**Kick-off: large three-jaw pneumatic gripper, size 240**

Plants that machine hubs, gear blanks and pump bodies want robots to load their lathes. They run the cells themselves and their own fitters repair them, so seals that wear must be catalogue sizes, changed on a bench with hand tools.

We need a three-jaw pneumatic gripper that centres round work, gripped from outside or inside.

- Workpiece 90 kg; total grip 18 kN at 6 bar; stroke 17 mm per jaw, done in 1.5 s.
- Fingers up to 235 mm long; life 10 million grips.
- At most 145 mm high, 340 mm across with jaws open, and 22 kg without fingers.
- Dry cells with chips, 5 to 80 °C, IP40.
- Filtered air at 2 to 8 bar through G1/4 hoses; some cells feed air through the mounting face instead. The cell has the valve, and a check valve that holds pressure in an emergency stop.
- Existing adapter plates: three M12 bolts, equally spaced on a 223 mm circle, and two 10 mm dowels on a 220 mm circle, 84° either side of one bolt. Hoses arrive at that bolt.
- Existing fingers: two M16 screws 49 mm apart, each in a 21 mm centring bore 6.5 mm deep. The inner screw is 68.5 mm from the axis with the jaws closed.
- The customer's switches must be able to report open, closed and part held. A sprung pusher must be able to go between the jaws.

Volume is 150 a year. Works cost should stay below €2,400.

We have a general machine shop with sheet-metal, welding and plastics departments. Regular suppliers cast, forge, extrude, mould, heat treat and coat.

# The design

**What the grip and the long finger ask for**

1. **Loads.** The grip is 6 kN per jaw at 6 bar and 8 kN at 8 bar. At the end of a 235 mm finger, 8 kN acts up to 0.28 m above the point where the jaw is driven, so a jaw's guide sees 8 × 0.28 = 2.2 kN m. The workpiece weighs 90 × 9.81 = 883 N. At a friction coefficient of 0.1, 18 kN holds 1.8 kN, just over twice the weight, so the weight needs the whole grip and the finger moment sizes the guides.

**One push for three jaws**

2. **One piston and one wedge.** Three separate cylinders would each need 6,000 / 0.6 = 10,000 mm², a 113 mm bore. Under guides 49.5 mm deep that makes 162 mm before any wall, and the limit is 145. They would also need a linkage to centre the part. Bell-cranks from one piston could do it with arms of 30 and 53 mm, but they swing 16° each way, so their rounded ends slide on narrow lines and wear, and three pivots add play to the centring. I choose a central wedge with three slanted T-ribs, each sliding in a jaw. Its ratio is constant and one solid piece sets all three jaws.

3. **Slope 17 in 30, bore 196 mm.** The ideal force ratio is 30 / 17 = 1.76. With a 40 mm rod the closing area is 28,915 mm², which gives 17.35 kN at 6 bar. At an assumed 60% efficiency the jaws get 17.35 × 1.765 × 0.6 = 18.4 kN. A piston travel of 20 mm would need a 236 mm bore, which runs into the M12 bolts. A travel of 40 mm adds 10 mm to the cylinder and 10 mm to the jaws, making 153 mm. The 196 mm bore leaves 7 mm of wall to the bolt holes.

**Carrying the finger's moment**

4. **Housing in aluminium 7075, with T-slots cut straight into it.** I estimate 9.1 kg. In steel the same body would weigh about 25 kg, more than the whole allowance. Each slot is 61 by 27 mm under lips 22.5 mm thick, with a 34 mm neck and R1.5 roots. Lips of 18 mm would stand only about 4.5 kN per jaw from a 235 mm finger that grips from inside, and at 8 bar it brings 6.8 kN. Bolted steel rails would be renewable, but they add at least six ground pieces per gripper. The cost aim decides for hard-anodised slots.

5. **Jaws in 42CrMo4 at 45 HRC.** The foot is 60 by 26.9 mm and the neck 33.9 mm. Play is 0.08 mm before anodising and 0.04 mm after. The guided length is about 100 mm, so the moment becomes a couple of roughly 2,200 / 0.067 = 33 kN on lips and floor.

6. **Ribs.** Each rib is 24 mm wide on a 10 mm web. At 8 bar a rib takes 23.1 / 3 = 7.7 kN along the axis, or 7.7 / sin 29.5° = 15.6 kN square to its faces without friction. With the jaws closed, 161 mm² of undercut is in contact: 97 MPa. The wedge is therefore 16MnCr5, with its head case hardened to 60 HRC.

**Getting the pull into the wedge**

7. **Steel piston.** The wedge's stem is the piston rod, held by one M16 screw. At 160 N m the screw clamps with about 55 kN (160 / (0.18 × 0.016)) against a pull of 23.1 kN at 8 bar. Under its head that is 55,000 / 225 = 244 MPa, on a shelf 5 mm thick. The root of that seat reaches an estimated 470 MPa, about the yield point of aluminium 7075, so the piston is quenched and tempered 42CrMo4, with a rim 13.5 mm thick. The first 20 mm of the stem's hole is plain, so the screw stretches over 25 mm.

8. **Renewable guides.** The stem runs in a pressed bronze bush. The piston runs on a PTFE band, which keeps its steel rim 0.3 mm off the bore. An unbalanced 6 kN, one jaw's share, puts an estimated 45 MPa on the bush.

9. **Stops.** Closed, the piston lands on a ring on the bottom plate. Open, it meets the bush's flange, with the wedge 1 mm below the cover.

**Air, and knowing where the jaws are**

10. **Passages.** Opening takes 30,172 mm² × 30 mm = 905 cm³. In 1.5 s that is 48 m/s through the narrowest drilling, 4 mm across. The two G1/4 ports sit side by side at the bolt where the hoses arrive. Their upright drillings run on through the plate as M6 face ports, closed by grub screws.

11. **Switches.** Two magnets in the piston face two 4 mm C-slots, where a switch can be set to the held part. A bore under each jaw takes an M8 inductive switch that reads a recess in the jaw: two report open, one reports closed. Three bores between the jaws take sprung pushers.

**Making 150 a year**

- Housing: turned from billet, milled, drilled, hard anodised; the bore is then honed.
- Bottom plate: aluminium 7075, turned, milled, hard anodised.
- Piston: turned with its grooves and rod seat in one chucking, then nickel plated.
- Wedge: turned and milled, ribs cut on an angle plate, case hardened, ground.
- Jaws: milled from flat bar, hardened, ground to gauge, so any jaw fits any place.
- Sleeves: turned from stainless steel 420, hardened, ground.
- Cover: laser cut from DC01, countersunk, blackened.
- Rod bush: turned from phosphor bronze.
- Bought: nitrile O-rings, guide band, magnets, pins, screws, plugs, check valves and pressure switches.

No piece that we make needs a die or a pattern.

**Assembly and repair**

1. Screw the plugs into the housing and press in the bush with its rings, from below.
2. Slide the jaws in from outside. Lower the wedge from above with the jaws drawn 27.5 to 29.5 mm out; it pulls them in.
3. Fit magnets, pin, seal and band to the piston. Lay the small ring in the stem's end, push the piston in from below and tighten its screw.
4. Fit the passage rings, pins and bottom plate with its ring, twelve M8 screws and two grub screws, then the cover, sleeves, check valves and pressure switches.

Before any repair, take the part out, shut off the air and open both hand vents, because the check valves trap pressure. For a new piston seal, remove the plate and the piston screw. For the rod seal, also take off the cover and lift out the wedge. No cable or hose runs inside.

**Check against the brief**

- Grip 18 kN at 6 bar: 18.4 kN calculated with short fingers, to be tested. Missed with 235 mm fingers, where guide friction leaves an estimated 4.9 kN per jaw. Can cells with such fingers supply about 7.4 bar (6 × 18 / 14.7)? A grip test must confirm that figure. A cure at 6 bar would take 37 mm of piston travel (30 × 18 / 14.7) and about 147 mm of height (132.6 + 2 × 7), over the limit.
- Workpiece 90 kg: to be tested at 6 bar with short fingers and the part held still, because 1.84 kN is 2.08 times the weight but rests on the assumed 60%. Missed with 235 mm fingers: 3 × 4.9 kN holds 1.47 kN at a friction coefficient of 0.1, 1.7 times the 883 N, where the trade asks for twice. The part slips below 3.6 bar with 235 mm fingers, and below 2.9 bar with short ones. A pressure switch on each chamber, after its check valve, must bar lifting it below 7.2 and 5.8 bar (6 × 2 × 883 / 1,470 and / 1,840), corrected once the grip is measured. The robot's acceleration is to be tested.
- Stroke: met, 17 mm. Time of 1.5 s: to be tested.
- Fingers of 235 mm for 10 million grips: missed at full pressure. Gripping from inside at 8 bar, they bring 6.8 kN per jaw (4.9 × 8 / 6 × 1.04). The 22.5 mm lips take 7.0 kN in bending (4.5 × (22.5 / 18)²), only 3% more and by estimate, so they, the floor under the slots and the R1.5 roots have still to be worked out for that load. Until they are, such fingers should run at 5.2 bar or less, which keeps them to about 4.5 kN but bars them from the 90 kg part, which needs 7.2 bar. The life is to be tested with short fingers, and with 235 mm ones once the lips, floor and roots are settled.
- Height: met, 132.6 mm. Width: met, 302 mm over the open jaws' feet; the check valves must be chosen to stay within 340 mm. Mass: 20.5 kg as drawn, and about 21 kg with the check valves and pressure switches, to be checked against the 22 kg once the lips and floor are worked out.
- 5 to 80 °C: met by the nitrile seals, good to 90 °C. The magnets' grade has still to be chosen, as plain neodymium stops at 80 °C. The bush's press fit is to be tested hot, because at the loosest tolerances only about 0.004 mm of it is left at 80 °C.
- IP40: to be tested. Three 8 × 16 mm steel pins and three M10 grub screws with nylon tips come in the box, to blank any switch bore left unused.
- Air at 2 to 8 bar: to be tested at both ends, for free sliding at 2 bar and for fatigue at 8 bar.
- Part held in an emergency stop: missed if a hose bursts after the cell's check valve. Still to be worked out are a piloted check valve for each port, its pilot line, and a tap behind it for the pressure switch, all within 340 mm.
- Adapter plates: met, three 13 mm holes on a 223 mm circle and two 10 mm dowel holes on 220 mm, 84° either side of the bolt at the ports. Fingers: met, M16 threads 49 mm apart, the inner 68.5 mm from the axis, with 21 mm sleeves 6 mm proud. Hoses: met, two G1/4 threads. Face air: open, because the gripper's face has no seats for the two sealing rings and the check valves. Do the existing adapter plates carry them? If not, the bottom plate must get them.
- Switch signals: to be tested. Pusher: met, three seats 24 mm across and 28 mm deep.
- Seals: met for the two that wear, on piston and rod: catalogue O-rings, 185 × 4 and 39.5 × 3 mm, and hand tools. The static ring round the bush needs a press.
- Cost: not costed, and to be added up against the €2,400 before release. Slots without rails, laser-cut cover, identical jaws and stock O-rings serve it.

Trade-offs I accept, but for the one that stays open:

- Worn jaw slots mean a new housing.
- Without air there is no grip. A piloted check valve with a hand vent must sit at each air port, because the cell's can't hold the part if the hose after it bursts.
- The part must be free to centre, because one jaw against a fixed part takes three times its load. With 235 mm fingers at 6 bar that is 14.7 kN on lips that take 7.0, so this stays open: can the robots give way while the jaws close on a chucked part? If not, a compliance unit must go behind the gripper.
- At 8 bar the rib roots (400 to 460 MPa on ribs 22.5 mm high, where 18 mm ones would see 500 to 580) and the piston's screw seat (up to 470 MPa) are highly stressed by estimate, and need a fatigue test.

The model below doesn't yet have the check valves, the pressure switches, or slot lips, floor and roots worked out for 235 mm fingers at full pressure. The valves and the switches must come before any release, the lips, floor and roots before one for such fingers at full pressure.

design.py (build123d, millimetres) builds the pieces and their assembly, and ends with product, the parts list, where each made piece names the folder of its shop programs. Its other words: bodies: what moves as one, the first standing still; joins: how the copies of a body hold; joints: a tree, each at 0 in the pose drawn; flexible: thin and springy; stops: copies that meet at the end of a range; loops: pins that close a linkage; cables: drawn only; order: each copy with the way it comes from, and how far; show: about six seconds of the product at work; along: threaded on before the wire is fixed; in_place: wound, tied or threaded where it sits; yearly: how many are made in a year; spec: the ratings, loads, sizes and flows of such a product; aside: pushed off its place meanwhile; drives: what moves each axis; tools: tool points with their payload; tolerances: datums, sizes and fits that matter, by piece.

FILE: design.py
"""Three-jaw pneumatic centric gripper, size 240, short stroke; drawn with the jaws closed.

A double-acting piston moves a three-armed wedge, whose slanted T-ribs drive three jaws in T-slots.
Heights are counted from the mounting face. On a jaw or a flank, u runs outward and v across it, anticlockwise.
"""
from math import atan2, cos, degrees, hypot, pi, radians, sin, tan

from build123d import *


# Drive
STROKE = 17  # each jaw
TRAVEL = 30  # piston
SLOPE = degrees(atan2(STROKE, TRAVEL))  # of the hooks, from the axis
BORE_D, ROD_D = 196, 40
RATED_BAR, MOST_BAR = 6, 8
JAW_ANGLES = (0, 120, 240)
FLANK_ANGLES = (60, 180, 300)
PORT_FLANK = FLANK_ANGLES[2]
EDGE, MOUTH = 0.5, 0.3  # chamfers on lead-ins and edges, and on the mouths of holes

# Housing: outside
HEIGHT = 132.6
TIP_D, BASE_D = 290, 244
PLATE_T, HEAD_Z, LEDGE_Z, TOP_Z = 10, 54.5, 80, 122
LEDGE_U, FLANK_U = 127.5, 111.5
BEVEL_H, BEVEL_ANGLE = 6, 30
BOLT_U, BOLT_D, SCALLOP_D = 111.5, 13, 23  # for three ISO 4762 M12 mounting bolts
LEAD_GROOVE_U, LEAD_GROOVE_W = 120, 16  # for a sensor's lead, under each jaw
SWITCH_FLANK, SWITCH_U, SWITCH_VS = FLANK_ANGLES[0], 105, (-22, 22)  # two slots for magnetic switches, 120 degrees round from the ports
SWITCH_D, SWITCH_SLIT, SWITCH_Z = 4.2, 3, 59  # 4 mm C-slot, in which a switch slides and clamps itself
ACCESS_U, ACCESS_W, ACCESS_Z = 107.5, 10, 48  # groove over each C-slot, for the key and the lead

# Housing: jaw guides
NECK_W, FOOT_SLOT_W = 34, 61
FLOOR_Z, LIP_Z = 72.5, 99.5  # the lips reach from here to the top, 22.5 thick for the bending from long fingers
SLOT_ROOT_R = 1.5  # the fingers' moment bends the lips and the floor here
GREASE_W, GREASE_DEPTH = 8, 0.5
POCKET_D, POCKET_U, POCKET_W, POCKET_R, POCKET_Z = 58, 67, 32, 11, 67.5  # room for the wedge

# Housing: cylinder
ROOF_Z = 57.5
SEAL_LEAD, SEAL_LEAD_ANGLE = 1.5, 20  # where an O-ring passes an edge
BORE_LEAD = 3  # the cylinder's mouth is 198.2 across, the piston's ring 197.2
STATIC_CORD, STATIC_GROOVE_W, STATIC_GROOVE_DEPTH = 1.5, 2, 1.15  # the small O-rings, squeezed by 23%

# Rod bush, pressed into the roof from below. With the piston's guide band it takes the wedge's side load:
# 6 kN from one jaw alone puts 45 MPa on the bush and 8 MPa on the band.
BUSH_D, BUSH_PRESS, BUSH_FLANGE_D, BUSH_FLANGE_T = 48, 0.07, 56, 3
BUSH_Z, BUSH_TOP = ROOF_Z - BUSH_FLANGE_T, POCKET_Z + EDGE
BUSH_MOUTH = 1  # chamfer at the top of its bore, which clears the round root of the wedge's stem
BUSH_SEAL_D, BUSH_SEAL_Z = 45, 63
ROD_CORD, ROD_GROOVE_D, ROD_GROOVE_W = 3, 45, 4  # squeezes the ring by 15%
ROD_SEAL_D, ROD_SEAL_Z = 39.5, 58

# Housing: air
PORT_D, PORT_PITCH, PORT_CORE = 13.157, 1.337, 11.8  # ISO 228 G1/4
PORT_U, PORT_V, PORT_Z, PORT_FLAT_W = 115.5, 27.5, 27.5, 24  # the port at -v opens, the one at +v closes
PORT_THREAD, PORT_DEPTH = 15.4, 17.5  # 12 of full thread for an ISO 1179 or ISO 16030 stud, and the tap's lead
RISER_U, AIR_D = 103, 5  # upright drillings behind the ports; 3 of their width lies past the longest stud
CROSS_Z = 62  # the plug in the ledge
DROP_U = 85  # its way down through the roof
CROSS_DEPTH = LEDGE_U - DROP_U + AIR_D
INLET_D, INLET_Z, INLET_RISE = 4, 12.8, 20  # slanted hole under the piston
INLET_ANGLE = PORT_FLANK - degrees(atan2(PORT_V, RISER_U))
INLET_LENGTH = (hypot(RISER_U, PORT_V) - BORE_D / 2) / cos(radians(INLET_RISE))
HOLLOW_D, HOLLOW_DEPTH = 20, 1  # round hollow at that hole's mouth, so that the piston's ring goes in past its edge untouched
HOLLOW_U = (BORE_D - HOLLOW_D) / 2 + HOLLOW_DEPTH
AIR_RING_D, AIR_SEAT_D = 6, 9
PLUG_HEAD_D = 7
PLUG_M, PLUG_L, PLUG_HEAD_H, PLUG_SEAT_D = 6, 8, 4, 7.2  # each head tightens on the floor of its seat
GRUB_M, GRUB_L = 6, 8  # ISO 4026
PLUG_THREAD, PLUG_DEPTH = 10, 14
PURGE_V, PURGE_Z, PURGE_DEPTH = 22, 93.5, 65  # grease and purge port of each guide
SPARE_PLUGS = ((LEDGE_U, -22, CROSS_Z), (LEDGE_U, 19.5, CROSS_Z), (FLANK_U, 48, 105))  # u, v, z

# Housing: seats for accessories
PUSHER_U, PUSHER_D, PUSHER_MOUTH_D, PUSHER_MOUTH_DEPTH = 76.5, 24, 30.5, 6
PUSHER_DEPTH = 28
LOCK_Z = 104.5  # thread for the grub screw that locks a pusher's guide, from the scallop
SPY_D, SPY_JAW = 7, JAW_ANGLES[2]  # sensor bore for the pusher, parallel to a jaw
SPY_U, SPY_V = PUSHER_U * cos(radians(60)), PUSHER_U * sin(radians(60))
INDEX_U, INDEX_V, INDEX_SIDES, INDEX_D = 89, 22.5, (1, -1, -1), 4
INDEX_DEPTH = 10
CLAMP_M, CLAMP_Z = 10, 63.5  # tapped through into the sensor's bore, for the nylon-tipped grub screw that clamps it
CLAMP_THREAD_PAST, CLAMP_CORE_PAST = 5, 7.5  # how far thread and core hole run past the sensor's axis
SENSOR_D = 8.2  # for an M8 inductive switch
TARGET_FROM, TARGET_TO = 102, 122  # recess in each jaw's sole; a switch is off under it
END_BAND = 1.5  # a switch is on so near to its end of the stroke; on a gripped part all are off
OPEN_U, SHUT_U = TARGET_FROM + STROKE - END_BAND, TARGET_TO + END_BAND
SENSOR_US = (OPEN_U, SHUT_U, OPEN_U)  # open, shut on nothing, and a second channel for open
GUARD_M, GUARD_V, GUARD_Z, GUARD_SEAT_D, GUARD_SEAT_U = 4, 39, 74.5, 6.5, 137.5  # for a dirt cover
GUARD_THREAD, GUARD_DEPTH = 8, 11

# Bottom plate
SPIGOT_Z, SPIGOT_PLAY = 13.5, 0.2
STOP_RIM_BORE, STOP_RIM_H = 184, 0.5
NOTCH_U, NOTCH_W = 86, 12
WELL_D, WELL_Z = 62, 7  # clears the piston's hub
PLATE_SCREW_M, PLATE_SCREW_L, PLATE_SCREW_U = 8, 25, 110
PLATE_SCREW_ANGLES = [flank + 24 * k for flank in FLANK_ANGLES for k in (1, 2, 3, 4)]
PLATE_SCREW_SUNK = 0.3  # keeps the heads off the mounting face
PLATE_THREAD, PLATE_DEPTH = 18, 22
DOWEL_D, DOWEL_ANGLES = 10, (PORT_FLANK - 84, PORT_FLANK + 84)  # H7, for DIN 7979 mounting dowels
PLATE_PIN_ANGLES = (PORT_FLANK + 156, PORT_FLANK - 36)  # the first pin locates the plate, the second clocks it in a slot
PIN_D, PIN_L, PIN_DEPTH, PIN_CORE, PIN_CORE_DEPTH = 4, 8, 4.2, 3.8, 5  # ISO 2338 index pins
PIN_SLOT_W, PIN_SLOT_RUN = PIN_D + 0.05, 1  # the run between its end centres takes up the scatter of the pins' distance
PLATE_SEAL_D, PLATE_CORD = 199, 2
PLATE_GROOVE_D, PLATE_GROOVE_W, PLATE_GROOVE_DEPTH = 203, 2.6, 1.5  # the ring lies on the outer wall, squeezed by 25%

# Piston
PISTON_PLAY, AIR_GAP = 0.6, 0.5  # only the guide band and the ring touch the bore
PISTON_Z, PISTON_TOP = WELL_Z + AIR_GAP, ROOF_Z - TRAVEL - AIR_GAP
STOP_D, STOP_Z = BUSH_FLANGE_D + 3, BUSH_Z - TRAVEL  # recess whose floor meets the bush when the jaws are open
BOSS_D, ROD_SEAT_DEPTH = 60, 3
PISTON_ROOT_R = 1.2
RIM_CORD, RIM_GROOVE_D, RIM_GROOVE_W = 4, 189.2, 5  # squeezes the ring by 15%
RIM_SEAL_D, RIM_SEAL_Z = 185, 23  # stretched by 2%, as drawn, so that it hugs its groove
BAND_W, BAND_T, BAND_Z, BAND_GAP = 4, 1.5, 17, 6  # guide band, and the gap between its ends
BAND_GROOVE_D, BAND_GROOVE_W = 192.9, 4.2
MAGNET_D, MAGNET_T, MAGNET_U, MAGNET_PLAY = 25, 5, 80, 0.1  # one faces each C-slot and gives 7 mT there
MAGNET_ANGLES = [SWITCH_FLANK + degrees(atan2(v, SWITCH_U)) for v in SWITCH_VS]
ROD_PIN_U, ROD_PIN_RISE = 15.5, 1.5  # the pin sits deeper in the rod, and clear of the screw's seat
ROD_M, ROD_SCREW_L, ROD_HEAD_D, ROD_HEAD_H = 16, 45, 24, 9  # DIN 7984; 160 N m gives 55 kN against a pull of 23 kN
HEAD_SEAT_D, HEAD_SEAT_Z = 27, PISTON_Z + ROD_HEAD_H  # the head bears on the piston itself

# Wedge; hook sizes are counted square to the slope, from the jaw's slanted end.
ROD_PLAY = 0.08
ROD_LEAD = 0.8  # how far the rod's end is tapered in to enter its seal
ROD_ROOT_R = 1.2
ROD_Z = STOP_Z - ROD_SEAT_DEPTH
WEDGE_Z, WEDGE_TOP = POCKET_Z + 1, TOP_Z - 1 - TRAVEL
HUB_D, HUB_FILLET = 54, 6.5
ROD_FREE, ROD_THREAD, ROD_DEPTH = 20, 44, 48  # a plain first length lets the screw stretch over 25
SCREW_SEAL_D = 20  # O-ring in the rod's end, round the screw
NOSE_U = 12  # where the jaw's slanted end meets the housing's top
HOOK_W, WEB_W, LIP_T, RIB_T = 24, 10, 10, 10
HOOK_ROOT_R, HOOK_EDGE = 1.5, 1.5  # each root is round, and the edge that faces it is chamfered clear of the wheel's run-out
HOOK_PLAY, SIDE_GAP, HOOK_GAP = 0.02, 0.2, 0.5  # on each working face, at each side, and at the jaw's end
SLOT_W, MOUTH_W = HOOK_W + 2 * SIDE_GAP, WEB_W + 2 * SIDE_GAP
WEDGE_U = 60.5  # blunts the ribs' lower ends, which lead into the jaws

# Jaw
GUIDE_PLAY = 0.08  # anodising takes up half of it; jaws and ribs are ground to gauge, so that any jaw fits any place
FOOT_W = 60
FOOT_EDGE = 1  # chamfer that clears the T-slot's roots
FOOT_TIP_U, RAMP_L, RAMP_ANGLE = 26.5, 3, 15  # the foot's blunted inner end, and its ramp under the lips
FUNNEL_SIDE, FUNNEL_BACK, FUNNEL_DEPTH, FUNNEL_R = 1, 2, 2, 2.5  # lead-in for the wedge's rib
RELIEF_H, RELIEF_R = 4.5, 0.5  # run-out for the grinding wheel at the neck's root, as deep as its radius
SLEEVE_D, SLEEVE_BORE, SLEEVE_L, SLEEVE_PROUD, SLEEVE_PITCH = 21, 17, 12, 6, 49
SLEEVE_PLAY = 0.02  # it goes into its ground seat by hand
JAW_TOP, JAW_STEP_Z = HEIGHT - SLEEVE_PROUD, TOP_Z - 0.5
SOLE_Z, FOOT_TOP = FLOOR_Z + GUIDE_PLAY / 2, LIP_Z - GUIDE_PLAY / 2
PAD_U, JAW_U = 55, 131  # the finger face, from and to
JAW_TIP_U, JAW_LEAD = NOSE_U + 3, 1.4  # the blunted nose, and the width of its lead-in chamfers
PAD_MIDDLE = (PAD_U + JAW_U) / 2
SLEEVE_US = (PAD_MIDDLE - SLEEVE_PITCH / 2, PAD_MIDDLE + SLEEVE_PITCH / 2)
SLEEVE_Z = HEIGHT - SLEEVE_L
FINGER_M, FINGER_THREAD, FINGER_DEPTH = 16, 24, 30
FINGER_PIN_D, FINGER_PIN_DEPTH = 5, 10
TARGET_W, TARGET_DEPTH, TARGET_R = 16, 4, 4.5  # the recess for the inductive switch

# Cover
COVER_D, COVER_T, COVER_FLAT_U = 113, 3, 54
COVER_SCREW_M, COVER_SCREW_L, COVER_SCREW_U = 5, 12, 38
COVER_THREAD, COVER_DEPTH = 11, 14
COVER_SINK_D = 7  # in the housing, so that the screws' heads bear on the cover alone

# ISO metric threads and screws
PITCH = {4: 0.7, 5: 0.8, 6: 1, 8: 1.25, 10: 1.5, 16: 2}
CORE = {4: 3.3, 5: 4.2, 6: 5, 8: 6.8, 10: 8.5, 16: 14, PORT_D: PORT_CORE}
CLEAR = {5: 5.5, 8: 9, 16: 17}
SINK = 2.24  # ISO 10642 head, in thread diameters

STANDING = (Align.CENTER, Align.CENTER, Align.MIN)
HANGING = (Align.CENTER, Align.CENTER, Align.MAX)
OUTWARD = (Align.MIN, Align.CENTER)
UPRIGHT = (Align.CENTER, Align.MIN)

# The slanted end of the closed jaw 1: x runs down the slope, y across, z into the jaw.
HOOK = Plane((NOSE_U, 0, TOP_Z), x_dir=(STROKE, 0, -TRAVEL), z_dir=(TRAVEL, 0, STROKE))
# Where the lips and the floor of the jaw's slot come out at its top, and the funnels over them: from, to, width
LIP_U, BACK_U = (NOSE_U + depth / cos(radians(SLOPE)) + (TOP_Z - JAW_STEP_Z) * STROKE / TRAVEL for depth in (LIP_T, LIP_T + RIB_T))
FUNNELS = ((LIP_U - EDGE, BACK_U + FUNNEL_BACK, SLOT_W + 2 * FUNNEL_SIDE), (NOSE_U - FUNNEL_R, BACK_U, MOUTH_W + 2 * FUNNEL_SIDE))


def level(z):
    return Plane.XY.offset(z)


def above(angle, u, v, z):
    """A place on a face that looks up."""
    return Rot(0, 0, angle) * Pos(u, v, z)


def below(angle, u, v, z):
    """A place on a face that looks down."""
    return above(angle, u, v, z) * Rot(180, 0, 0)


def beside(angle, u, v, z):
    """A place on a face that looks outward."""
    return above(angle, u, v, z) * Rot(0, 90, 0)


INLET = above(INLET_ANGLE, BORE_D / 2, 0, INLET_Z) * Rot(0, -90 - INLET_RISE, 0)
# The plate's slot for its second pin: x points at the first.
PIN_SLOT = above(PLATE_PIN_ANGLES[1], PLATE_SCREW_U, 0, PLATE_T) * Rot(0, 0, 90 + (PLATE_PIN_ANGLES[0] - PLATE_PIN_ANGLES[1]) / 2)


def drilling(d, depth, wide_d=0, wide_depth=0, point_angle=140, chamfered=False):
    """The room of a drilled hole below z = 0, with the drill's point, and a wider first length if it has one."""
    r = (wide_d or d) / 2
    mouth = [(r + MOUTH, 0), (r, -MOUTH)] if chamfered else [(r, 0)]
    step = [(r, -wide_depth), (d / 2, -wide_depth)] if wide_d else []
    with BuildPart() as room:
        with BuildSketch(Plane.XZ):
            Polygon((0, 0), *mouth, *step, (d / 2, -depth), (0, -depth - d / 2 / tan(radians(point_angle / 2))), align=None)
        revolve(axis=Axis.Z)
    return room.part


def tapping(m, thread, depth, **form):
    """The room of a tapped hole: the thread at its major diameter, and the core hole beyond it."""
    return drilling(CORE[m], depth, m, thread, **form)


def pin_seat(deeper=0):
    """The room of an index pin's reamed hole."""
    return drilling(PIN_CORE, PIN_CORE_DEPTH + deeper, PIN_D, PIN_DEPTH + deeper, chamfered=True)


def plugged(depth):
    """The room of a passage of that depth, with the seat and the thread for its screw plug."""
    with BuildPart() as room:
        Cylinder(PLUG_SEAT_D / 2, PLUG_HEAD_H, align=HANGING)
        add(tapping(PLUG_M, PLUG_HEAD_H + PLUG_THREAD, depth))
    return room.part


def make_housing():
    far = TIP_D / 2 + 5
    flare = tan(radians(SEAL_LEAD_ANGLE))
    bevel = BEVEL_H * tan(radians(BEVEL_ANGLE))
    bore, seat = BORE_D / 2, BUSH_D / 2
    with BuildPart() as housing:
        # Turned base and head
        with BuildSketch(level(PLATE_T)):
            Circle(BASE_D / 2)
            with PolarLocations((LEAD_GROOVE_U + far) / 2, 3):
                SlotCenterToCenter(far - LEAD_GROOVE_U, LEAD_GROOVE_W, mode=Mode.SUBTRACT)
        extrude(amount=HEAD_Z - PLATE_T)
        with BuildSketch(level(HEAD_Z)):
            Circle(TIP_D / 2)
        extrude(amount=TOP_Z - HEAD_Z)

        # Three flanks, each with a ledge, a bevel, and a scallop over its mounting hole
        with BuildSketch(*[Plane.XZ.rotated((0, 0, a)) for a in FLANK_ANGLES]):
            Polygon((LEDGE_U, HEAD_Z), (far, HEAD_Z), (far, TOP_Z), (FLANK_U - bevel, TOP_Z),
                    (FLANK_U, TOP_Z - BEVEL_H), (FLANK_U, LEDGE_Z), (LEDGE_U, LEDGE_Z), align=None)
        extrude(amount=far, both=True, mode=Mode.SUBTRACT)
        with Locations([above(a, BOLT_U, 0, TOP_Z) for a in FLANK_ANGLES]):
            CounterBoreHole(BOLT_D / 2, SCALLOP_D / 2, TOP_Z - LEDGE_Z)

        # T-slots with a grease groove in the floor, and the wedge's pocket
        with BuildSketch(*[Plane.YZ.rotated((0, 0, a)) for a in JAW_ANGLES]):
            with Locations((0, (FLOOR_Z + LIP_Z) / 2)):
                RectangleRounded(FOOT_SLOT_W, LIP_Z - FLOOR_Z, SLOT_ROOT_R)
        extrude(amount=far, mode=Mode.SUBTRACT)
        for width, low, high in ((NECK_W, LIP_Z, TOP_Z), (GREASE_W, FLOOR_Z - GREASE_DEPTH, FLOOR_Z)):
            with BuildSketch(level(low)):
                with PolarLocations(far / 2, 3):
                    Rectangle(far, width)
            extrude(amount=high - low, mode=Mode.SUBTRACT)
        with BuildSketch(level(POCKET_Z)):
            Circle(POCKET_D / 2)
            with PolarLocations(POCKET_U / 2, 3):
                RectangleRounded(POCKET_U, POCKET_W, POCKET_R)
        extrude(amount=TOP_Z - POCKET_Z, mode=Mode.SUBTRACT)

        # Cylinder and the rod bush's seat, each with its lead-in
        with BuildSketch(Plane.XZ):
            Polygon((0, PLATE_T), (bore + BORE_LEAD * flare, PLATE_T), (bore, PLATE_T + BORE_LEAD), (bore, ROOF_Z),
                    (seat + SEAL_LEAD * flare, ROOF_Z), (seat, ROOF_Z + SEAL_LEAD),
                    (seat, POCKET_Z - EDGE), (seat + EDGE, POCKET_Z), (0, POCKET_Z), align=None)
        revolve(axis=Axis.Z, mode=Mode.SUBTRACT)

        # C-slots for the magnetic switches
        with Locations([below(SWITCH_FLANK, SWITCH_U, v, PLATE_T) for v in SWITCH_VS]):
            add(drilling(SWITCH_D, SWITCH_Z - PLATE_T), mode=Mode.SUBTRACT)
        for u, width in ((ACCESS_U, ACCESS_W), (SWITCH_U, SWITCH_SLIT)):
            with BuildSketch(Plane.YZ.rotated((0, 0, SWITCH_FLANK)).offset(u)):
                with Locations([(v, ACCESS_Z / 2) for v in SWITCH_VS]):
                    SlotCenterToCenter(ACCESS_Z, width, rotation=90)
            extrude(amount=BASE_D / 2 - u, mode=Mode.SUBTRACT)

        # Ports on their flats, and the air passages
        with BuildSketch(Plane.YZ.rotated((0, 0, PORT_FLANK)).offset(PORT_U)):
            with Locations([(side * (PORT_V + PORT_FLAT_W / 2), PORT_Z) for side in (-1, 1)]):
                SlotCenterToCenter(PORT_FLAT_W, PORT_FLAT_W)
        extrude(amount=BASE_D / 2 - PORT_U, mode=Mode.SUBTRACT)
        for v, top in ((-PORT_V, PORT_Z), (PORT_V, CROSS_Z)):
            with Locations(beside(PORT_FLANK, PORT_U, v, PORT_Z)):
                add(tapping(PORT_D, PORT_THREAD, PORT_DEPTH, point_angle=180, chamfered=True), mode=Mode.SUBTRACT)
            with Locations(below(PORT_FLANK, RISER_U, v, PLATE_T)):
                add(drilling(AIR_D, top - PLATE_T, AIR_SEAT_D, STATIC_GROOVE_DEPTH), mode=Mode.SUBTRACT)
        with Locations(beside(PORT_FLANK, LEDGE_U, PORT_V, CROSS_Z)):
            add(plugged(CROSS_DEPTH), mode=Mode.SUBTRACT)
        with Locations(below(PORT_FLANK, DROP_U, PORT_V, ROOF_Z)):
            add(drilling(AIR_D, CROSS_Z - ROOF_Z), mode=Mode.SUBTRACT)
        with Locations(below(INLET_ANGLE, HOLLOW_U, 0, INLET_Z) * Rot(0, 0, 180)):
            Sphere(HOLLOW_D / 2, mode=Mode.SUBTRACT)
            Cylinder(HOLLOW_D / 2, INLET_Z - PLATE_T, align=STANDING, mode=Mode.SUBTRACT)
        with Locations(INLET * Pos(0, 0, INLET_D)):
            add(drilling(INLET_D, INLET_LENGTH + INLET_D), mode=Mode.SUBTRACT)
        with Locations([beside(a, FLANK_U, PURGE_V, PURGE_Z) for a in FLANK_ANGLES]):
            add(plugged(PURGE_DEPTH), mode=Mode.SUBTRACT)
        with Locations([beside(PORT_FLANK, *spot) for spot in SPARE_PLUGS]):
            add(tapping(GRUB_M, PLUG_THREAD, PLUG_DEPTH), mode=Mode.SUBTRACT)

        # Threads for the cover and the bottom plate, and the plate's pins
        with Locations([above(a, COVER_SCREW_U, 0, TOP_Z) for a in FLANK_ANGLES]):
            add(tapping(COVER_SCREW_M, COVER_THREAD, COVER_DEPTH), mode=Mode.SUBTRACT)
            CounterSinkHole(COVER_SCREW_M / 2, COVER_SINK_D / 2, COVER_THREAD, 90)
        with Locations([below(a, PLATE_SCREW_U, 0, PLATE_T) for a in PLATE_SCREW_ANGLES]):
            add(tapping(PLATE_SCREW_M, PLATE_THREAD, PLATE_DEPTH, chamfered=True), mode=Mode.SUBTRACT)
        with Locations([below(a, PLATE_SCREW_U, 0, PLATE_T) for a in PLATE_PIN_ANGLES]):
            add(pin_seat(), mode=Mode.SUBTRACT)

        # Seats for a spring pusher, with its locking screws, index holes and sensor
        with Locations([above(a, PUSHER_U, 0, TOP_Z) for a in FLANK_ANGLES]):
            CounterBoreHole(PUSHER_D / 2, PUSHER_MOUTH_D / 2, PUSHER_MOUTH_DEPTH, PUSHER_DEPTH)
        with Locations([beside(a, PUSHER_U, 0, LOCK_Z) for a in FLANK_ANGLES]):
            Cylinder(GRUB_M / 2, BOLT_U - PUSHER_U, align=STANDING, mode=Mode.SUBTRACT)
        with Locations([above(a, INDEX_U, side * INDEX_V, TOP_Z) for a, side in zip(FLANK_ANGLES, INDEX_SIDES)]):
            add(drilling(INDEX_D, INDEX_DEPTH), mode=Mode.SUBTRACT)
        with Locations(beside(SPY_JAW, SPY_U, SPY_V, LOCK_Z)):
            Cylinder(SPY_D / 2, far, align=STANDING, mode=Mode.SUBTRACT)

        # At each tip: a sensor's bore and clamp thread, and two threads for a dirt cover
        for a, u in zip(JAW_ANGLES, SENSOR_US):
            with Locations(above(a, u, 0, HEAD_Z)):
                Cylinder(SENSOR_D / 2, FLOOR_Z - HEAD_Z, align=STANDING, mode=Mode.SUBTRACT)
            with Locations(beside(a, TIP_D / 2, 0, CLAMP_Z)):
                add(tapping(CLAMP_M, TIP_D / 2 - u + CLAMP_THREAD_PAST, TIP_D / 2 - u + CLAMP_CORE_PAST), mode=Mode.SUBTRACT)
        with Locations([beside(a, GUARD_SEAT_U, v, GUARD_Z) for a in JAW_ANGLES for v in (-GUARD_V, GUARD_V)]):
            Cylinder(GUARD_SEAT_D / 2, far - GUARD_SEAT_U, align=STANDING, mode=Mode.SUBTRACT)
            add(tapping(GUARD_M, GUARD_THREAD, GUARD_DEPTH), mode=Mode.SUBTRACT)
    return housing.part


def make_bottom_plate():
    with BuildPart() as plate:
        with BuildSketch():
            Circle(BASE_D / 2)
            with PolarLocations(LEAD_GROOVE_U + LEAD_GROOVE_W / 2, 3):
                SlotCenterToCenter(LEAD_GROOVE_W, LEAD_GROOVE_W, mode=Mode.SUBTRACT)
            with Locations([above(SWITCH_FLANK, ACCESS_U + ACCESS_W, v, 0) for v in SWITCH_VS]):
                SlotCenterToCenter(2 * ACCESS_W, ACCESS_W, mode=Mode.SUBTRACT)
        extrude(amount=PLATE_T)
        with BuildSketch(level(PLATE_T)):
            Circle(PLATE_GROOVE_D / 2)
            Circle(PLATE_GROOVE_D / 2 - PLATE_GROOVE_W, mode=Mode.SUBTRACT)
        extrude(amount=-PLATE_GROOVE_DEPTH, mode=Mode.SUBTRACT)

        # The spigot leads the plate in, and its rim stops the piston; a notch lets the opening air in
        with BuildSketch(level(PLATE_T)):
            Circle((BORE_D - SPIGOT_PLAY) / 2)
        extrude(amount=SPIGOT_Z - PLATE_T)
        chamfer(plate.edges().group_by(Axis.Z)[-1], EDGE)
        with Locations((0, 0, SPIGOT_Z)):
            CounterBoreHole(WELL_D / 2, STOP_RIM_BORE / 2, STOP_RIM_H, SPIGOT_Z - WELL_Z)
        with BuildSketch(level(PLATE_T)):
            with PolarLocations(NOTCH_U + NOTCH_W, 1, INLET_ANGLE):
                SlotCenterToCenter(2 * NOTCH_W, NOTCH_W)
        extrude(amount=SPIGOT_Z - PLATE_T, mode=Mode.SUBTRACT)

        with Locations([below(a, PLATE_SCREW_U, 0, 0) for a in PLATE_SCREW_ANGLES]):
            CounterSinkHole(CLEAR[PLATE_SCREW_M] / 2, SINK * PLATE_SCREW_M / 2 + PLATE_SCREW_SUNK, counter_sink_angle=90)
        with Locations([below(a, BOLT_U, 0, 0) for a in FLANK_ANGLES]):
            Hole(BOLT_D / 2)
        with Locations([below(a, PLATE_SCREW_U, 0, 0) for a in DOWEL_ANGLES]):
            CounterSinkHole(DOWEL_D / 2, DOWEL_D / 2 + EDGE, counter_sink_angle=90)
        with Locations([below(PORT_FLANK, RISER_U, v, 0) for v in (-PORT_V, PORT_V)]):
            Hole(GRUB_M / 2)  # hose-free direct ports

        # A reamed hole for the first index pin, and a slot for the second
        with Locations(above(PLATE_PIN_ANGLES[0], PLATE_SCREW_U, 0, PLATE_T)):
            add(pin_seat(), mode=Mode.SUBTRACT)
        for width, depth, taper in ((PIN_SLOT_W, PIN_DEPTH, 0), (PIN_SLOT_W + 2 * MOUTH, MOUTH, 45)):
            with BuildSketch(Plane(PIN_SLOT)):
                SlotCenterToCenter(PIN_SLOT_RUN, width)
            extrude(amount=-depth, taper=taper, mode=Mode.SUBTRACT)
    return plate.part


def make_rod_bush():
    bore, seat, flange = ROD_D / 2, (BUSH_D + BUSH_PRESS) / 2, BUSH_FLANGE_D / 2
    with BuildPart() as bush:
        with BuildSketch(Plane.XZ) as section:
            Polygon((bore, BUSH_Z), (flange, BUSH_Z), (flange, ROOF_Z), (seat, ROOF_Z), (seat, BUSH_TOP), (bore, BUSH_TOP), align=None)
            ends = section.vertices().group_by(Axis.Y)
            mouth, nose = ends[-1].sort_by(Axis.X)
            chamfer([*ends[0], nose], EDGE)
            chamfer(section.vertices().sort_by_distance(mouth.center())[0], BUSH_MOUTH)
            with Locations((0, ROD_SEAL_Z)):
                Rectangle(ROD_GROOVE_D / 2, ROD_GROOVE_W, align=OUTWARD, mode=Mode.SUBTRACT)
            with Locations((BUSH_D / 2 - STATIC_GROOVE_DEPTH, BUSH_SEAL_Z)):
                Rectangle(STATIC_CORD, STATIC_GROOVE_W, align=OUTWARD, mode=Mode.SUBTRACT)
        revolve(axis=Axis.Z)
    return bush.part


def make_piston():
    rim = (BORE_D - PISTON_PLAY) / 2
    roots = ((BOSS_D / 2, SPIGOT_Z), (STOP_D / 2, STOP_Z), (HEAD_SEAT_D / 2, HEAD_SEAT_Z))
    with BuildPart() as piston:
        with BuildSketch(Plane.XZ) as section:
            Polygon((HEAD_SEAT_D / 2, PISTON_Z), (BOSS_D / 2, PISTON_Z), roots[0], (rim, SPIGOT_Z),
                    (rim, PISTON_TOP), (STOP_D / 2, PISTON_TOP), roots[1],
                    (ROD_D / 2 + MOUTH, STOP_Z), (ROD_D / 2, STOP_Z - MOUTH), (ROD_D / 2, ROD_Z), (CLEAR[ROD_M] / 2, ROD_Z),
                    (CLEAR[ROD_M] / 2, HEAD_SEAT_Z), roots[2], align=None)
            fillet([section.vertices().sort_by_distance((*root, 0))[0] for root in roots], PISTON_ROOT_R)
            chamfer(section.vertices().group_by(Axis.X)[-1], EDGE)
            for d, z, width in ((RIM_GROOVE_D, RIM_SEAL_Z, RIM_GROOVE_W), (BAND_GROOVE_D, BAND_Z, BAND_GROOVE_W)):
                with Locations((d / 2, z)):
                    Rectangle(RIM_CORD, width, align=OUTWARD, mode=Mode.SUBTRACT)
        revolve(axis=Axis.Z)
        with Locations([above(a, MAGNET_U, 0, PISTON_TOP) for a in MAGNET_ANGLES]):
            Hole((MAGNET_D + MAGNET_PLAY) / 2, MAGNET_T)
        with Locations((ROD_PIN_U, 0, ROD_Z)):
            add(pin_seat(-ROD_PIN_RISE), mode=Mode.SUBTRACT)
    return piston.part


def wedge_outline():
    """The wedge's head from above: a hub and three arms."""
    with BuildSketch() as outline:
        Circle(HUB_D / 2)
        with PolarLocations(WEDGE_U / 2, 3):
            Rectangle(WEDGE_U, HOOK_W)
        fillet([v for v in outline.vertices() if hypot(v.X, v.Y) < WEDGE_U], HUB_FILLET)
    return outline.sketch


def make_wedge():
    rod = (ROD_D - ROD_PLAY) / 2
    hooks = [Rot(0, 0, a) * HOOK.location for a in JAW_ANGLES]
    undercut, back = LIP_T + HOOK_PLAY, LIP_T + RIB_T - HOOK_PLAY
    with BuildPart() as wedge:
        with BuildSketch(level(WEDGE_Z)):
            add(wedge_outline())
        extrude(amount=WEDGE_TOP - WEDGE_Z)

        # Each arm ends in a slanted T-rib: its back opens the jaw, its two undercuts close it
        with Locations([hook * Pos(0, 0, back) for hook in hooks]):
            Box(2 * TOP_Z, FOOT_W, RIB_T, align=STANDING, mode=Mode.SUBTRACT)
        with BuildSketch(*[Plane(hook * Plane.YZ.location) for hook in hooks]):
            with Locations([(side * (WEB_W + HOOK_W) / 2, -HOOK_GAP) for side in (-1, 1)]):
                RectangleRounded(HOOK_W, HOOK_GAP + undercut, HOOK_ROOT_R, align=UPRIGHT)
            with Locations([(side * HOOK_W / 2, depth) for side in (-1, 1) for depth in (undercut, back)]):
                RegularPolygon(HOOK_EDGE, 4)
        extrude(amount=TOP_Z, mode=Mode.SUBTRACT)

        # The stem is the piston rod
        with BuildSketch(Plane.XZ):
            Polygon((0, ROD_Z), (rod - ROD_LEAD, ROD_Z), (rod, ROD_Z + SEAL_LEAD), (rod, WEDGE_Z), (0, WEDGE_Z), align=None)
        revolve(axis=Axis.Z)
        fillet(wedge.edges().filter_by(GeomType.CIRCLE).sort_by_distance((0, 0, WEDGE_Z))[0], ROD_ROOT_R)
        with Locations(below(0, 0, 0, ROD_Z)):
            add(tapping(ROD_M, ROD_THREAD, ROD_DEPTH), mode=Mode.SUBTRACT)
            Hole(CLEAR[ROD_M] / 2, ROD_FREE)
        with BuildSketch(level(ROD_Z)):
            Circle((SCREW_SEAL_D + STATIC_CORD + STATIC_GROOVE_W) / 2)
            Circle((SCREW_SEAL_D + STATIC_CORD - STATIC_GROOVE_W) / 2, mode=Mode.SUBTRACT)
        extrude(amount=STATIC_GROOVE_DEPTH, mode=Mode.SUBTRACT)
        with Locations(below(0, ROD_PIN_U, 0, ROD_Z)):
            add(pin_seat(ROD_PIN_RISE), mode=Mode.SUBTRACT)
    return wedge.part


def make_jaw():
    neck, drop = (NECK_W - GUIDE_PLAY) / 2, RAMP_L * tan(radians(RAMP_ANGLE))
    with BuildPart() as jaw:
        with BuildSketch(Plane.YZ.offset(JAW_TIP_U)) as section:
            with Locations((0, SOLE_Z)):
                Rectangle(FOOT_W, FOOT_TOP - SOLE_Z, align=UPRIGHT)
                chamfer(section.vertices(), FOOT_EDGE)
                Rectangle(2 * neck, JAW_STEP_Z - SOLE_Z, align=UPRIGHT)
            with Locations([(side * (neck + RELIEF_R), FOOT_TOP) for side in (-1, 1)]):
                RectangleRounded(4 * RELIEF_R, RELIEF_H, RELIEF_R, align=UPRIGHT, mode=Mode.SUBTRACT)
        extrude(amount=JAW_U - JAW_TIP_U)
        with Locations([Pos(JAW_TIP_U, side * neck, FOOT_TOP) * Rot(0, 0, 45) for side in (-1, 1)]):
            Box(JAW_LEAD, JAW_LEAD, TOP_Z - FOOT_TOP, align=STANDING, mode=Mode.SUBTRACT)

        # The foot's ends lead under the lips and over the floor
        with BuildSketch(Plane.XZ.offset(neck), Plane.XZ.offset(-FOOT_W / 2)):
            Polygon((NOSE_U, SOLE_Z), (FOOT_TIP_U, SOLE_Z), (FOOT_TIP_U, FOOT_TOP - drop), (FOOT_TIP_U + RAMP_L, FOOT_TOP),
                    (NOSE_U, FOOT_TOP), align=None)
            with Locations((JAW_U, FOOT_TOP)):
                RegularPolygon(EDGE, 4)
        extrude(amount=FOOT_W / 2 - neck, mode=Mode.SUBTRACT)
        with BuildSketch(Plane.XZ):
            with Locations((JAW_U, SOLE_Z)):
                RegularPolygon(EDGE, 4)
        extrude(amount=FOOT_W, both=True, mode=Mode.SUBTRACT)

        # The finger face stands above the housing; the inner end runs under the cover
        with Locations((PAD_MIDDLE, 0, JAW_STEP_Z)):
            Box(JAW_U - PAD_U, 2 * neck, JAW_TOP - JAW_STEP_Z, align=STANDING)
        chamfer(jaw.edges().group_by(Axis.Z)[-1], EDGE)
        with Locations([(u, 0, JAW_TOP) for u in SLEEVE_US]):
            add(tapping(FINGER_M, FINGER_THREAD, FINGER_DEPTH), mode=Mode.SUBTRACT)
            CounterSinkHole(SLEEVE_D / 2, SLEEVE_D / 2 + MOUTH, JAW_TOP - SLEEVE_Z, 90)
        with Locations((PAD_MIDDLE, 0, JAW_TOP)):
            add(drilling(FINGER_PIN_D, FINGER_PIN_DEPTH), mode=Mode.SUBTRACT)

        # Slanted end with the T-slot for the wedge's rib, and a funnel at its top
        with Locations(HOOK.location):
            Box(2 * TOP_Z, 2 * FOOT_W, FOOT_W, align=HANGING, mode=Mode.SUBTRACT)
        with BuildSketch(Plane(HOOK.location * Plane.YZ.location)):
            Rectangle(MOUTH_W, LIP_T, align=UPRIGHT)
            with Locations((0, LIP_T)):
                RectangleRounded(SLOT_W, RIB_T, HOOK_ROOT_R, align=UPRIGHT)
            with Locations([(side * MOUTH_W / 2, depth) for side in (-1, 1) for depth in (0, LIP_T)]):
                RegularPolygon(HOOK_EDGE, 4)
        extrude(amount=TOP_Z, mode=Mode.SUBTRACT)
        for u0, u1, width in FUNNELS:
            with BuildSketch(level(JAW_STEP_Z)):
                with Locations((u0, 0)):
                    RectangleRounded(u1 - u0, width, FUNNEL_R, align=OUTWARD)
            extrude(amount=-FUNNEL_DEPTH, taper=45, mode=Mode.SUBTRACT)

        with BuildSketch(level(SOLE_Z)):
            with Locations((TARGET_FROM, 0)):
                RectangleRounded(TARGET_TO - TARGET_FROM, TARGET_W, TARGET_R, align=OUTWARD)
        extrude(amount=TARGET_DEPTH, mode=Mode.SUBTRACT)
    return jaw.part


def make_sleeve():
    with BuildPart() as sleeve:
        Cylinder((SLEEVE_D - SLEEVE_PLAY) / 2, SLEEVE_L, align=STANDING)
        Hole(SLEEVE_BORE / 2)
        chamfer(sleeve.edges().filter_by(GeomType.CIRCLE), EDGE)
    return sleeve.part


def make_cover():
    with BuildPart() as cover:
        with BuildSketch():
            Circle(COVER_D / 2)
            with PolarLocations(COVER_FLAT_U, 3):
                Rectangle(COVER_D, COVER_D, align=OUTWARD, mode=Mode.SUBTRACT)
        extrude(amount=COVER_T)
        with Locations([above(a, COVER_SCREW_U, 0, COVER_T) for a in FLANK_ANGLES]):
            CounterSinkHole(CLEAR[COVER_SCREW_M] / 2, SINK * COVER_SCREW_M / 2, counter_sink_angle=90)
    return cover.part


# Bought parts


def make_guide_band():
    with BuildPart() as band:
        Cylinder(BAND_GROOVE_D / 2 + BAND_T, BAND_W)
        Hole(BAND_GROOVE_D / 2)
        with Locations((BAND_GROOVE_D / 2, 0, 0)):
            Box(4 * BAND_T, BAND_GAP, BAND_W, mode=Mode.SUBTRACT)
    return band.part


def make_o_ring(bore, cord):
    with BuildPart() as ring:
        Torus((bore + cord) / 2, cord / 2)
    return ring.part


def make_pin(d, length, edge):
    with BuildPart() as pin:
        Cylinder(d / 2, length, align=STANDING)
        chamfer(pin.edges().filter_by(GeomType.CIRCLE), edge)
    return pin.part


def make_socket_screw(m, length, head, key, key_depth):
    """head: its outline (r, z) from the shank up to the rim of the top face."""
    with BuildPart() as screw:
        with BuildSketch(Plane.XZ):
            Polygon((0, -length), (0.4 * m, -length), (m / 2, 0.1 * m - length), *head, (0, head[-1][1]), align=None)
        revolve(axis=Axis.Z)
        with BuildSketch(level(head[-1][1])):
            RegularPolygon(key / 2, 6, major_radius=False)
        extrude(amount=-key_depth, mode=Mode.SUBTRACT)
    return screw.part


def make_countersunk_screw(m, length, key):
    return make_socket_screw(m, length, [(m / 2, (1 - SINK) * m / 2), (SINK * m / 2, 0)], key, 0.44 * m)


def make_grub_screw(m, length):
    return make_socket_screw(m, length, [(m / 2, 0)], 3, 0.39 * length)


def make_plug():
    r = PLUG_HEAD_D / 2
    return make_socket_screw(PLUG_M, PLUG_L, [(PLUG_M / 2, 0), (r, 0), (r, PLUG_HEAD_H - EDGE), (r - EDGE, PLUG_HEAD_H)], 3, 3)


def make_piston_screw():
    r = ROD_HEAD_D / 2
    return make_socket_screw(ROD_M, ROD_SCREW_L, [(ROD_M / 2, 0), (r, 0), (r, ROD_HEAD_H - 1), (r - 1, ROD_HEAD_H)], 12, 5.5)

if __name__ == "__main__":
    jaw, sleeve, plug = make_jaw(), make_sleeve(), make_plug()
    grub, pin, magnet = make_grub_screw(GRUB_M, GRUB_L), make_pin(PIN_D, PIN_L, 0.4), make_pin(MAGNET_D, MAGNET_T, 0.2)
    cover_screw = make_countersunk_screw(COVER_SCREW_M, COVER_SCREW_L, 3)
    plate_screw = make_countersunk_screw(PLATE_SCREW_M, PLATE_SCREW_L, 5)
    air_ring = make_o_ring(AIR_RING_D, STATIC_CORD)
    assembly = Compound(children=[
        Location() * make_housing(),  # Housing-1
        Location() * make_bottom_plate(),  # Bottom plate-1
        Location() * make_piston(),  # Piston-1
        Location() * make_wedge(),  # Wedge-1
        *[Rot(0, 0, a) * jaw for a in JAW_ANGLES],  # Jaw
        *[above(a, u, 0, SLEEVE_Z) * sleeve for a in JAW_ANGLES for u in SLEEVE_US],  # Sleeve
        Pos(0, 0, TOP_Z) * make_cover(),  # Cover-1
        Location() * make_rod_bush(),  # Rod bush-1
        *[above(a, COVER_SCREW_U, 0, TOP_Z + COVER_T) * cover_screw for a in FLANK_ANGLES],  # Cover screw
        *[below(a, PLATE_SCREW_U, 0, PLATE_SCREW_SUNK) * plate_screw for a in PLATE_SCREW_ANGLES],  # Plate screw
        below(0, 0, 0, HEAD_SEAT_Z) * make_piston_screw(),  # Piston screw-1
        Pos(ROD_PIN_U, 0, ROD_Z + ROD_PIN_RISE - PIN_L / 2) * pin,  # Index pin-1
        *[above(a, PLATE_SCREW_U, 0, PLATE_T - PIN_L / 2) * pin for a in PLATE_PIN_ANGLES],  # Index pin
        *[above(a, MAGNET_U, 0, PISTON_TOP - MAGNET_T) * magnet for a in MAGNET_ANGLES],  # Magnet
        Pos(0, 0, BAND_Z) * make_guide_band(),  # Guide band-1
        Pos(0, 0, RIM_SEAL_Z) * make_o_ring((RIM_GROOVE_D + BORE_D) / 2 - RIM_CORD, RIM_CORD),  # Piston seal-1
        Pos(0, 0, ROD_SEAL_Z) * make_o_ring(ROD_SEAL_D, ROD_CORD),  # Rod seal-1
        Pos(0, 0, BUSH_SEAL_Z) * make_o_ring(BUSH_SEAL_D, STATIC_CORD),  # Bush seal-1
        Pos(0, 0, ROD_Z + STATIC_GROOVE_DEPTH / 2) * make_o_ring(SCREW_SEAL_D, STATIC_CORD),  # Screw seal-1
        Pos(0, 0, PLATE_T - PLATE_GROOVE_DEPTH / 2) * make_o_ring(PLATE_SEAL_D, PLATE_CORD),  # Plate seal-1
        *[above(PORT_FLANK, RISER_U, v, PLATE_T + STATIC_GROOVE_DEPTH / 2) * air_ring for v in (-PORT_V, PORT_V)],  # Passage seal
        *[below(PORT_FLANK, RISER_U, v, EDGE) * grub for v in (-PORT_V, PORT_V)],  # Direct port screw
        beside(PORT_FLANK, LEDGE_U - PLUG_HEAD_H, PORT_V, CROSS_Z) * plug,  # Screw plug-1
        *[beside(a, FLANK_U - PLUG_HEAD_H, PURGE_V, PURGE_Z) * plug for a in FLANK_ANGLES],  # Screw plug
        *[beside(PORT_FLANK, *spot) * grub for spot in SPARE_PLUGS],  # Blanking screw
    ])


def point(angle, u, v=0, z=0):
    return [round(c, 6) + 0 for c in above(angle, u, v, z).position]


def copies(name, count):
    return [f"{name}-{k + 1}" for k in range(count)]


UP, DOWN = [0, 0, 1], [0, 0, -1]
JAWS = list(enumerate(JAW_ANGLES, 1))
MAGNETS = copies("Magnet", len(MAGNET_ANGLES))
RIB = HOOK.from_local_coords((55, 0, LIP_T + RIB_T / 2))  # the middle of a rib
CLOSING_AREA = pi / 4 * (BORE_D**2 - ROD_D**2)  # mm2; a bar is 0.1 N/mm2
JAW_FORCE = 6000  # N at 6 bar: a third of 17.3 kN x 30 / 17, at about 60% efficiency
FINGER_LENGTH = 235
ANODISED = "#aaa58c anodised aluminium"

product = {
    "name": "Three-jaw pneumatic gripper, size 240",
    "yearly": 150,
    "pieces": {
        "Housing": {"folder": "housing", "material": "aluminium 7075-T6", "finish": ANODISED},
        "Bottom plate": {"folder": "bottom_plate", "material": "aluminium 7075-T6", "finish": ANODISED},
        # The piston is cut from quenched and tempered bar: the height leaves its hub too thin for aluminium.
        "Piston": {"folder": "piston", "material": "alloy steel 42CrMo4", "finish": "nickel"},
        # The wedge's head alone is case hardened, above its thread; the jaws are tempered tough for their lips and threads.
        "Wedge": {"folder": "wedge", "material": "case-hardening steel 16MnCr5", "finish": "steel"},
        "Jaw": {"folder": "jaw", "material": "alloy steel 42CrMo4", "finish": "steel"},
        "Sleeve": {"folder": "sleeve", "material": "stainless steel 420", "finish": "stainless steel"},
        "Cover": {"folder": "cover", "material": "steel DC01", "finish": "blackened steel"},
        "Rod bush": {"folder": "rod_bush", "material": "phosphor bronze", "finish": "bronze"},
        "Cover screw": {"bought": f"ISO10642 M{COVER_SCREW_M}x{COVER_SCREW_L}", "finish": "blackened steel"},
        "Plate screw": {"bought": f"ISO10642 M{PLATE_SCREW_M}x{PLATE_SCREW_L}", "finish": "blackened steel"},
        "Piston screw": {"bought": f"DIN 7984 low head socket screw M{ROD_M}x{ROD_SCREW_L}, class 010.9", "material": "steel",
                         "finish": "blackened steel", "grams": 92,
                         "threads": [{"male": True, "d": ROD_M, "pitch": PITCH[ROD_M], "from": [0, 0, 0], "to": [0, 0, -ROD_SCREW_L]}]},
        "Guide band": {"bought": f"piston guide band {BAND_W} x {BAND_T}, bronze-filled PTFE, cut for a bore of {BORE_D}", "material": "PTFE",
                       "finish": "#6b5238 plastic", "grams": 11, "flexible": True},
        "Index pin": {"bought": f"ISO2338 {PIN_D}x{PIN_L}"},
        "Magnet": {"bought": f"MAGNET {MAGNET_D}x{MAGNET_T}"},
        "Piston seal": {"bought": f"ORING {RIM_SEAL_D}x{RIM_CORD}", "material": "rubber NBR"},
        "Rod seal": {"bought": f"ORING {ROD_SEAL_D}x{ROD_CORD}", "material": "rubber NBR"},
        "Bush seal": {"bought": f"ORING {BUSH_SEAL_D}x{STATIC_CORD}", "material": "rubber NBR"},
        "Screw seal": {"bought": f"ORING {SCREW_SEAL_D}x{STATIC_CORD}", "material": "rubber NBR"},
        "Plate seal": {"bought": f"ORING {PLATE_SEAL_D}x{PLATE_CORD}", "material": "rubber NBR"},
        "Passage seal": {"bought": f"ORING {AIR_RING_D}x{STATIC_CORD}", "material": "rubber NBR"},
        "Direct port screw": {"bought": f"ISO4026 M{GRUB_M}x{GRUB_L}"},
        "Screw plug": {"bought": f"screw plug M{PLUG_M} with collar and hexagon socket, precoated with sealant", "material": "stainless steel 304",
                       "finish": "stainless steel", "grams": 2.5,
                       "threads": [{"male": True, "d": PLUG_M, "pitch": PITCH[PLUG_M], "from": [0, 0, 0], "to": [0, 0, -PLUG_L]}]},
        "Blanking screw": {"bought": f"ISO4026 M{GRUB_M}x{GRUB_L}", "finish": "#aaa58c paint"},
    },
    # The bush's seat, on both sides of its ring, is held close, so that it stays tight in the warm housing.
    "tolerances": {"Rod bush": {"features": [{"at": [(BUSH_D + BUSH_PRESS) / 2, 0, BUSH_SEAL_Z + side * STATIC_GROOVE_W], "size": "h7"}
                                             for side in (-1, 1)]}},
    "bodies": {
        "housing": ["Housing-1"],
        "piston": ["Piston-1", "Wedge-1", "Piston screw-1", "Screw seal-1", "Index pin-1", "Piston seal-1", "Guide band-1", *MAGNETS],
        **{f"jaw {k}": [f"Jaw-{k}", f"Sleeve-{2 * k - 1}", f"Sleeve-{2 * k}"] for k, _ in JAWS},
    },
    "joins": [
        # A sleeve is a slip fit, and is shut in by the finger that the user bolts over it
        *[[f"Sleeve-{2 * k - i}", f"Jaw-{k}", "rests"] for k, _ in JAWS for i in (1, 0)],
        *[[name, "Piston-1", "glue"] for name in MAGNETS],
        ["Rod bush-1", "Housing-1", "press"],
    ],
    "joints": [
        {"name": "piston", "type": "slide", "on": "housing", "moves": "piston", "at": [0, 0, (ROOF_Z + POCKET_Z) / 2], "axis": UP, "range": [0, TRAVEL]},
        *[{"name": f"jaw {k}", "type": "slide", "on": "housing", "moves": f"jaw {k}", "at": point(a, PAD_MIDDLE, 0, (FLOOR_Z + LIP_Z) / 2),
           "axis": point(a, 1), "range": [0, STROKE]} for k, a in JAWS],
    ],
    "loops": [{"type": "slot", "between": [f"jaw {k}", "piston"], "at": point(a, *RIB), "axis": point(a, 0, 1),
               "along": point(a, *HOOK.x_dir)} for k, a in JAWS],
    "stops": [
        {"joint": "piston", "at": 0, "between": ["Piston-1", "Bottom plate-1"]},
        {"joint": "piston", "at": TRAVEL, "between": ["Piston-1", "Rod bush-1"]},
    ],
    # Closing forces at 6 and 8 bar; opening gives 4% more, and the user's exhaust throttles set the speed
    "drives": [{"joint": "piston", "by": ["Housing-1", "Piston-1"], "rated": round(CLOSING_AREA * RATED_BAR / 10),
                "peak": round(CLOSING_AREA * MOST_BAR / 10), "speed": 25, "brake": False}],
    "tools": [{"on": "Jaw-1", "at": point(JAW_ANGLES[0], PAD_MIDDLE, 0, JAW_TOP), "payload_kg": 90}],
    # Supply: filtered air at 2 to 8 bar from a 5/2 valve on the arm, to the two G1/4 ports. There is no electric rail;
    # hoses and the optional 24 V switches are the user's, and their leads run outside, in the grooves of the base.
    # Inductive switches under the jaws report open and shut; magnetic ones in the C-slots are set to the gripped part.
    "cables": [],
    "order": [
        {"put": ["Housing-1"]},
        {"put": ["Screw plug-1", *copies("Blanking screw", 3)], "from": point(PORT_FLANK, 1), "travel": 30},
        *[{"put": [f"Screw plug-{k}"], "from": point(a, 1), "travel": 30} for k, a in enumerate(FLANK_ANGLES, 2)],
        {"group": "bush", "steps": [
            {"put": ["Rod bush-1"]},
            {"put": ["Rod seal-1", "Bush seal-1"], "from": UP, "travel": 20}]},
        {"put": ["@bush"], "from": DOWN, "travel": 70},
        *[{"put": [f"Jaw-{k}"], "from": point(a, 1), "travel": 140} for k, a in JAWS],
        # The jaws stand 27.5 to 29.5 out while the wedge goes in: its ribs enter their funnels, its stem the bush, and it pulls them home.
        {"put": ["Wedge-1"], "from": UP, "travel": 110, "aside": {f"Jaw-{k}": point(a, WEDGE_U - NOSE_U) for k, a in JAWS}},
        {"group": "piston", "steps": [
            {"put": ["Piston-1"]},
            {"put": [*MAGNETS, "Index pin-1"], "from": UP, "travel": 20},
            {"put": ["Piston seal-1"], "from": UP, "travel": 20},
            {"put": ["Guide band-1"], "in_place": "wound"}]},
        {"put": ["Screw seal-1"], "from": DOWN, "travel": 30},
        {"put": ["@piston"], "from": DOWN, "travel": 50},
        {"put": ["Piston screw-1"], "from": DOWN, "travel": 70},
        {"put": [*copies("Passage seal", 2), "Index pin-2", "Index pin-3"], "from": DOWN, "travel": 20},
        {"group": "plate", "steps": [
            {"put": ["Bottom plate-1"]},
            {"put": ["Plate seal-1"], "from": UP, "travel": 20}]},
        {"put": ["@plate"], "from": DOWN, "travel": 30},
        {"put": [*copies("Plate screw", len(PLATE_SCREW_ANGLES)), *copies("Direct port screw", 2)], "from": DOWN, "travel": 40},
        {"put": ["Cover-1"], "from": UP, "travel": 30},
        {"put": copies("Cover screw", 3), "from": UP, "travel": 30},
        {"put": copies("Sleeve", 6), "from": UP, "travel": 30},
    ],
    "show": [
        {"move": {"piston": TRAVEL}, "seconds": 1.5},
        {"move": {"piston": 0}, "seconds": 1.5},
        {"move": {"piston": TRAVEL}, "seconds": 1.5},
        {"move": {"piston": 0}, "seconds": 1.5},
    ],
    "spec": {
        "size": [None, None, HEIGHT],
        "grams": 20500,
        "ip": 40,
        "mates": [["Housing-1", "G1/4"], ["Housing-1", f"PCD {2 * BOLT_U:g}"], ["Jaw-1", f"M{FINGER_M}"]],
        "work": [{"drive": "piston", "by": "fluid", "out": "jaw 1", "travel": STROKE, "newtons": len(JAWS) * JAW_FORCE,
                  "rated": round(CLOSING_AREA * RATED_BAR / 10)}],
        "loads": [
            *[{"on": f"Jaw-{k}", "newtons": JAW_FORCE * MOST_BAR / RATED_BAR, "way": point(a, 1),
               "at": point(a, PAD_MIDDLE, 0, JAW_TOP + FINGER_LENGTH)} for k, a in JAWS],
            {"in": "Housing-1", "bar": MOST_BAR},
        ],
        "flows": [
            {"of": "air", "bar": MOST_BAR, "in": point(PORT_FLANK, RISER_U, -PORT_V, PORT_Z),
             "out": point(INLET_ANGLE, NOTCH_U, 0, (PLATE_T + SPIGOT_Z) / 2), "bore": 3},
            {"of": "air", "bar": MOST_BAR, "in": point(PORT_FLANK, RISER_U, PORT_V, PORT_Z),
             "out": point(PORT_FLANK, DROP_U, PORT_V, ROOF_Z - AIR_D), "bore": 3},
        ],
    },
}
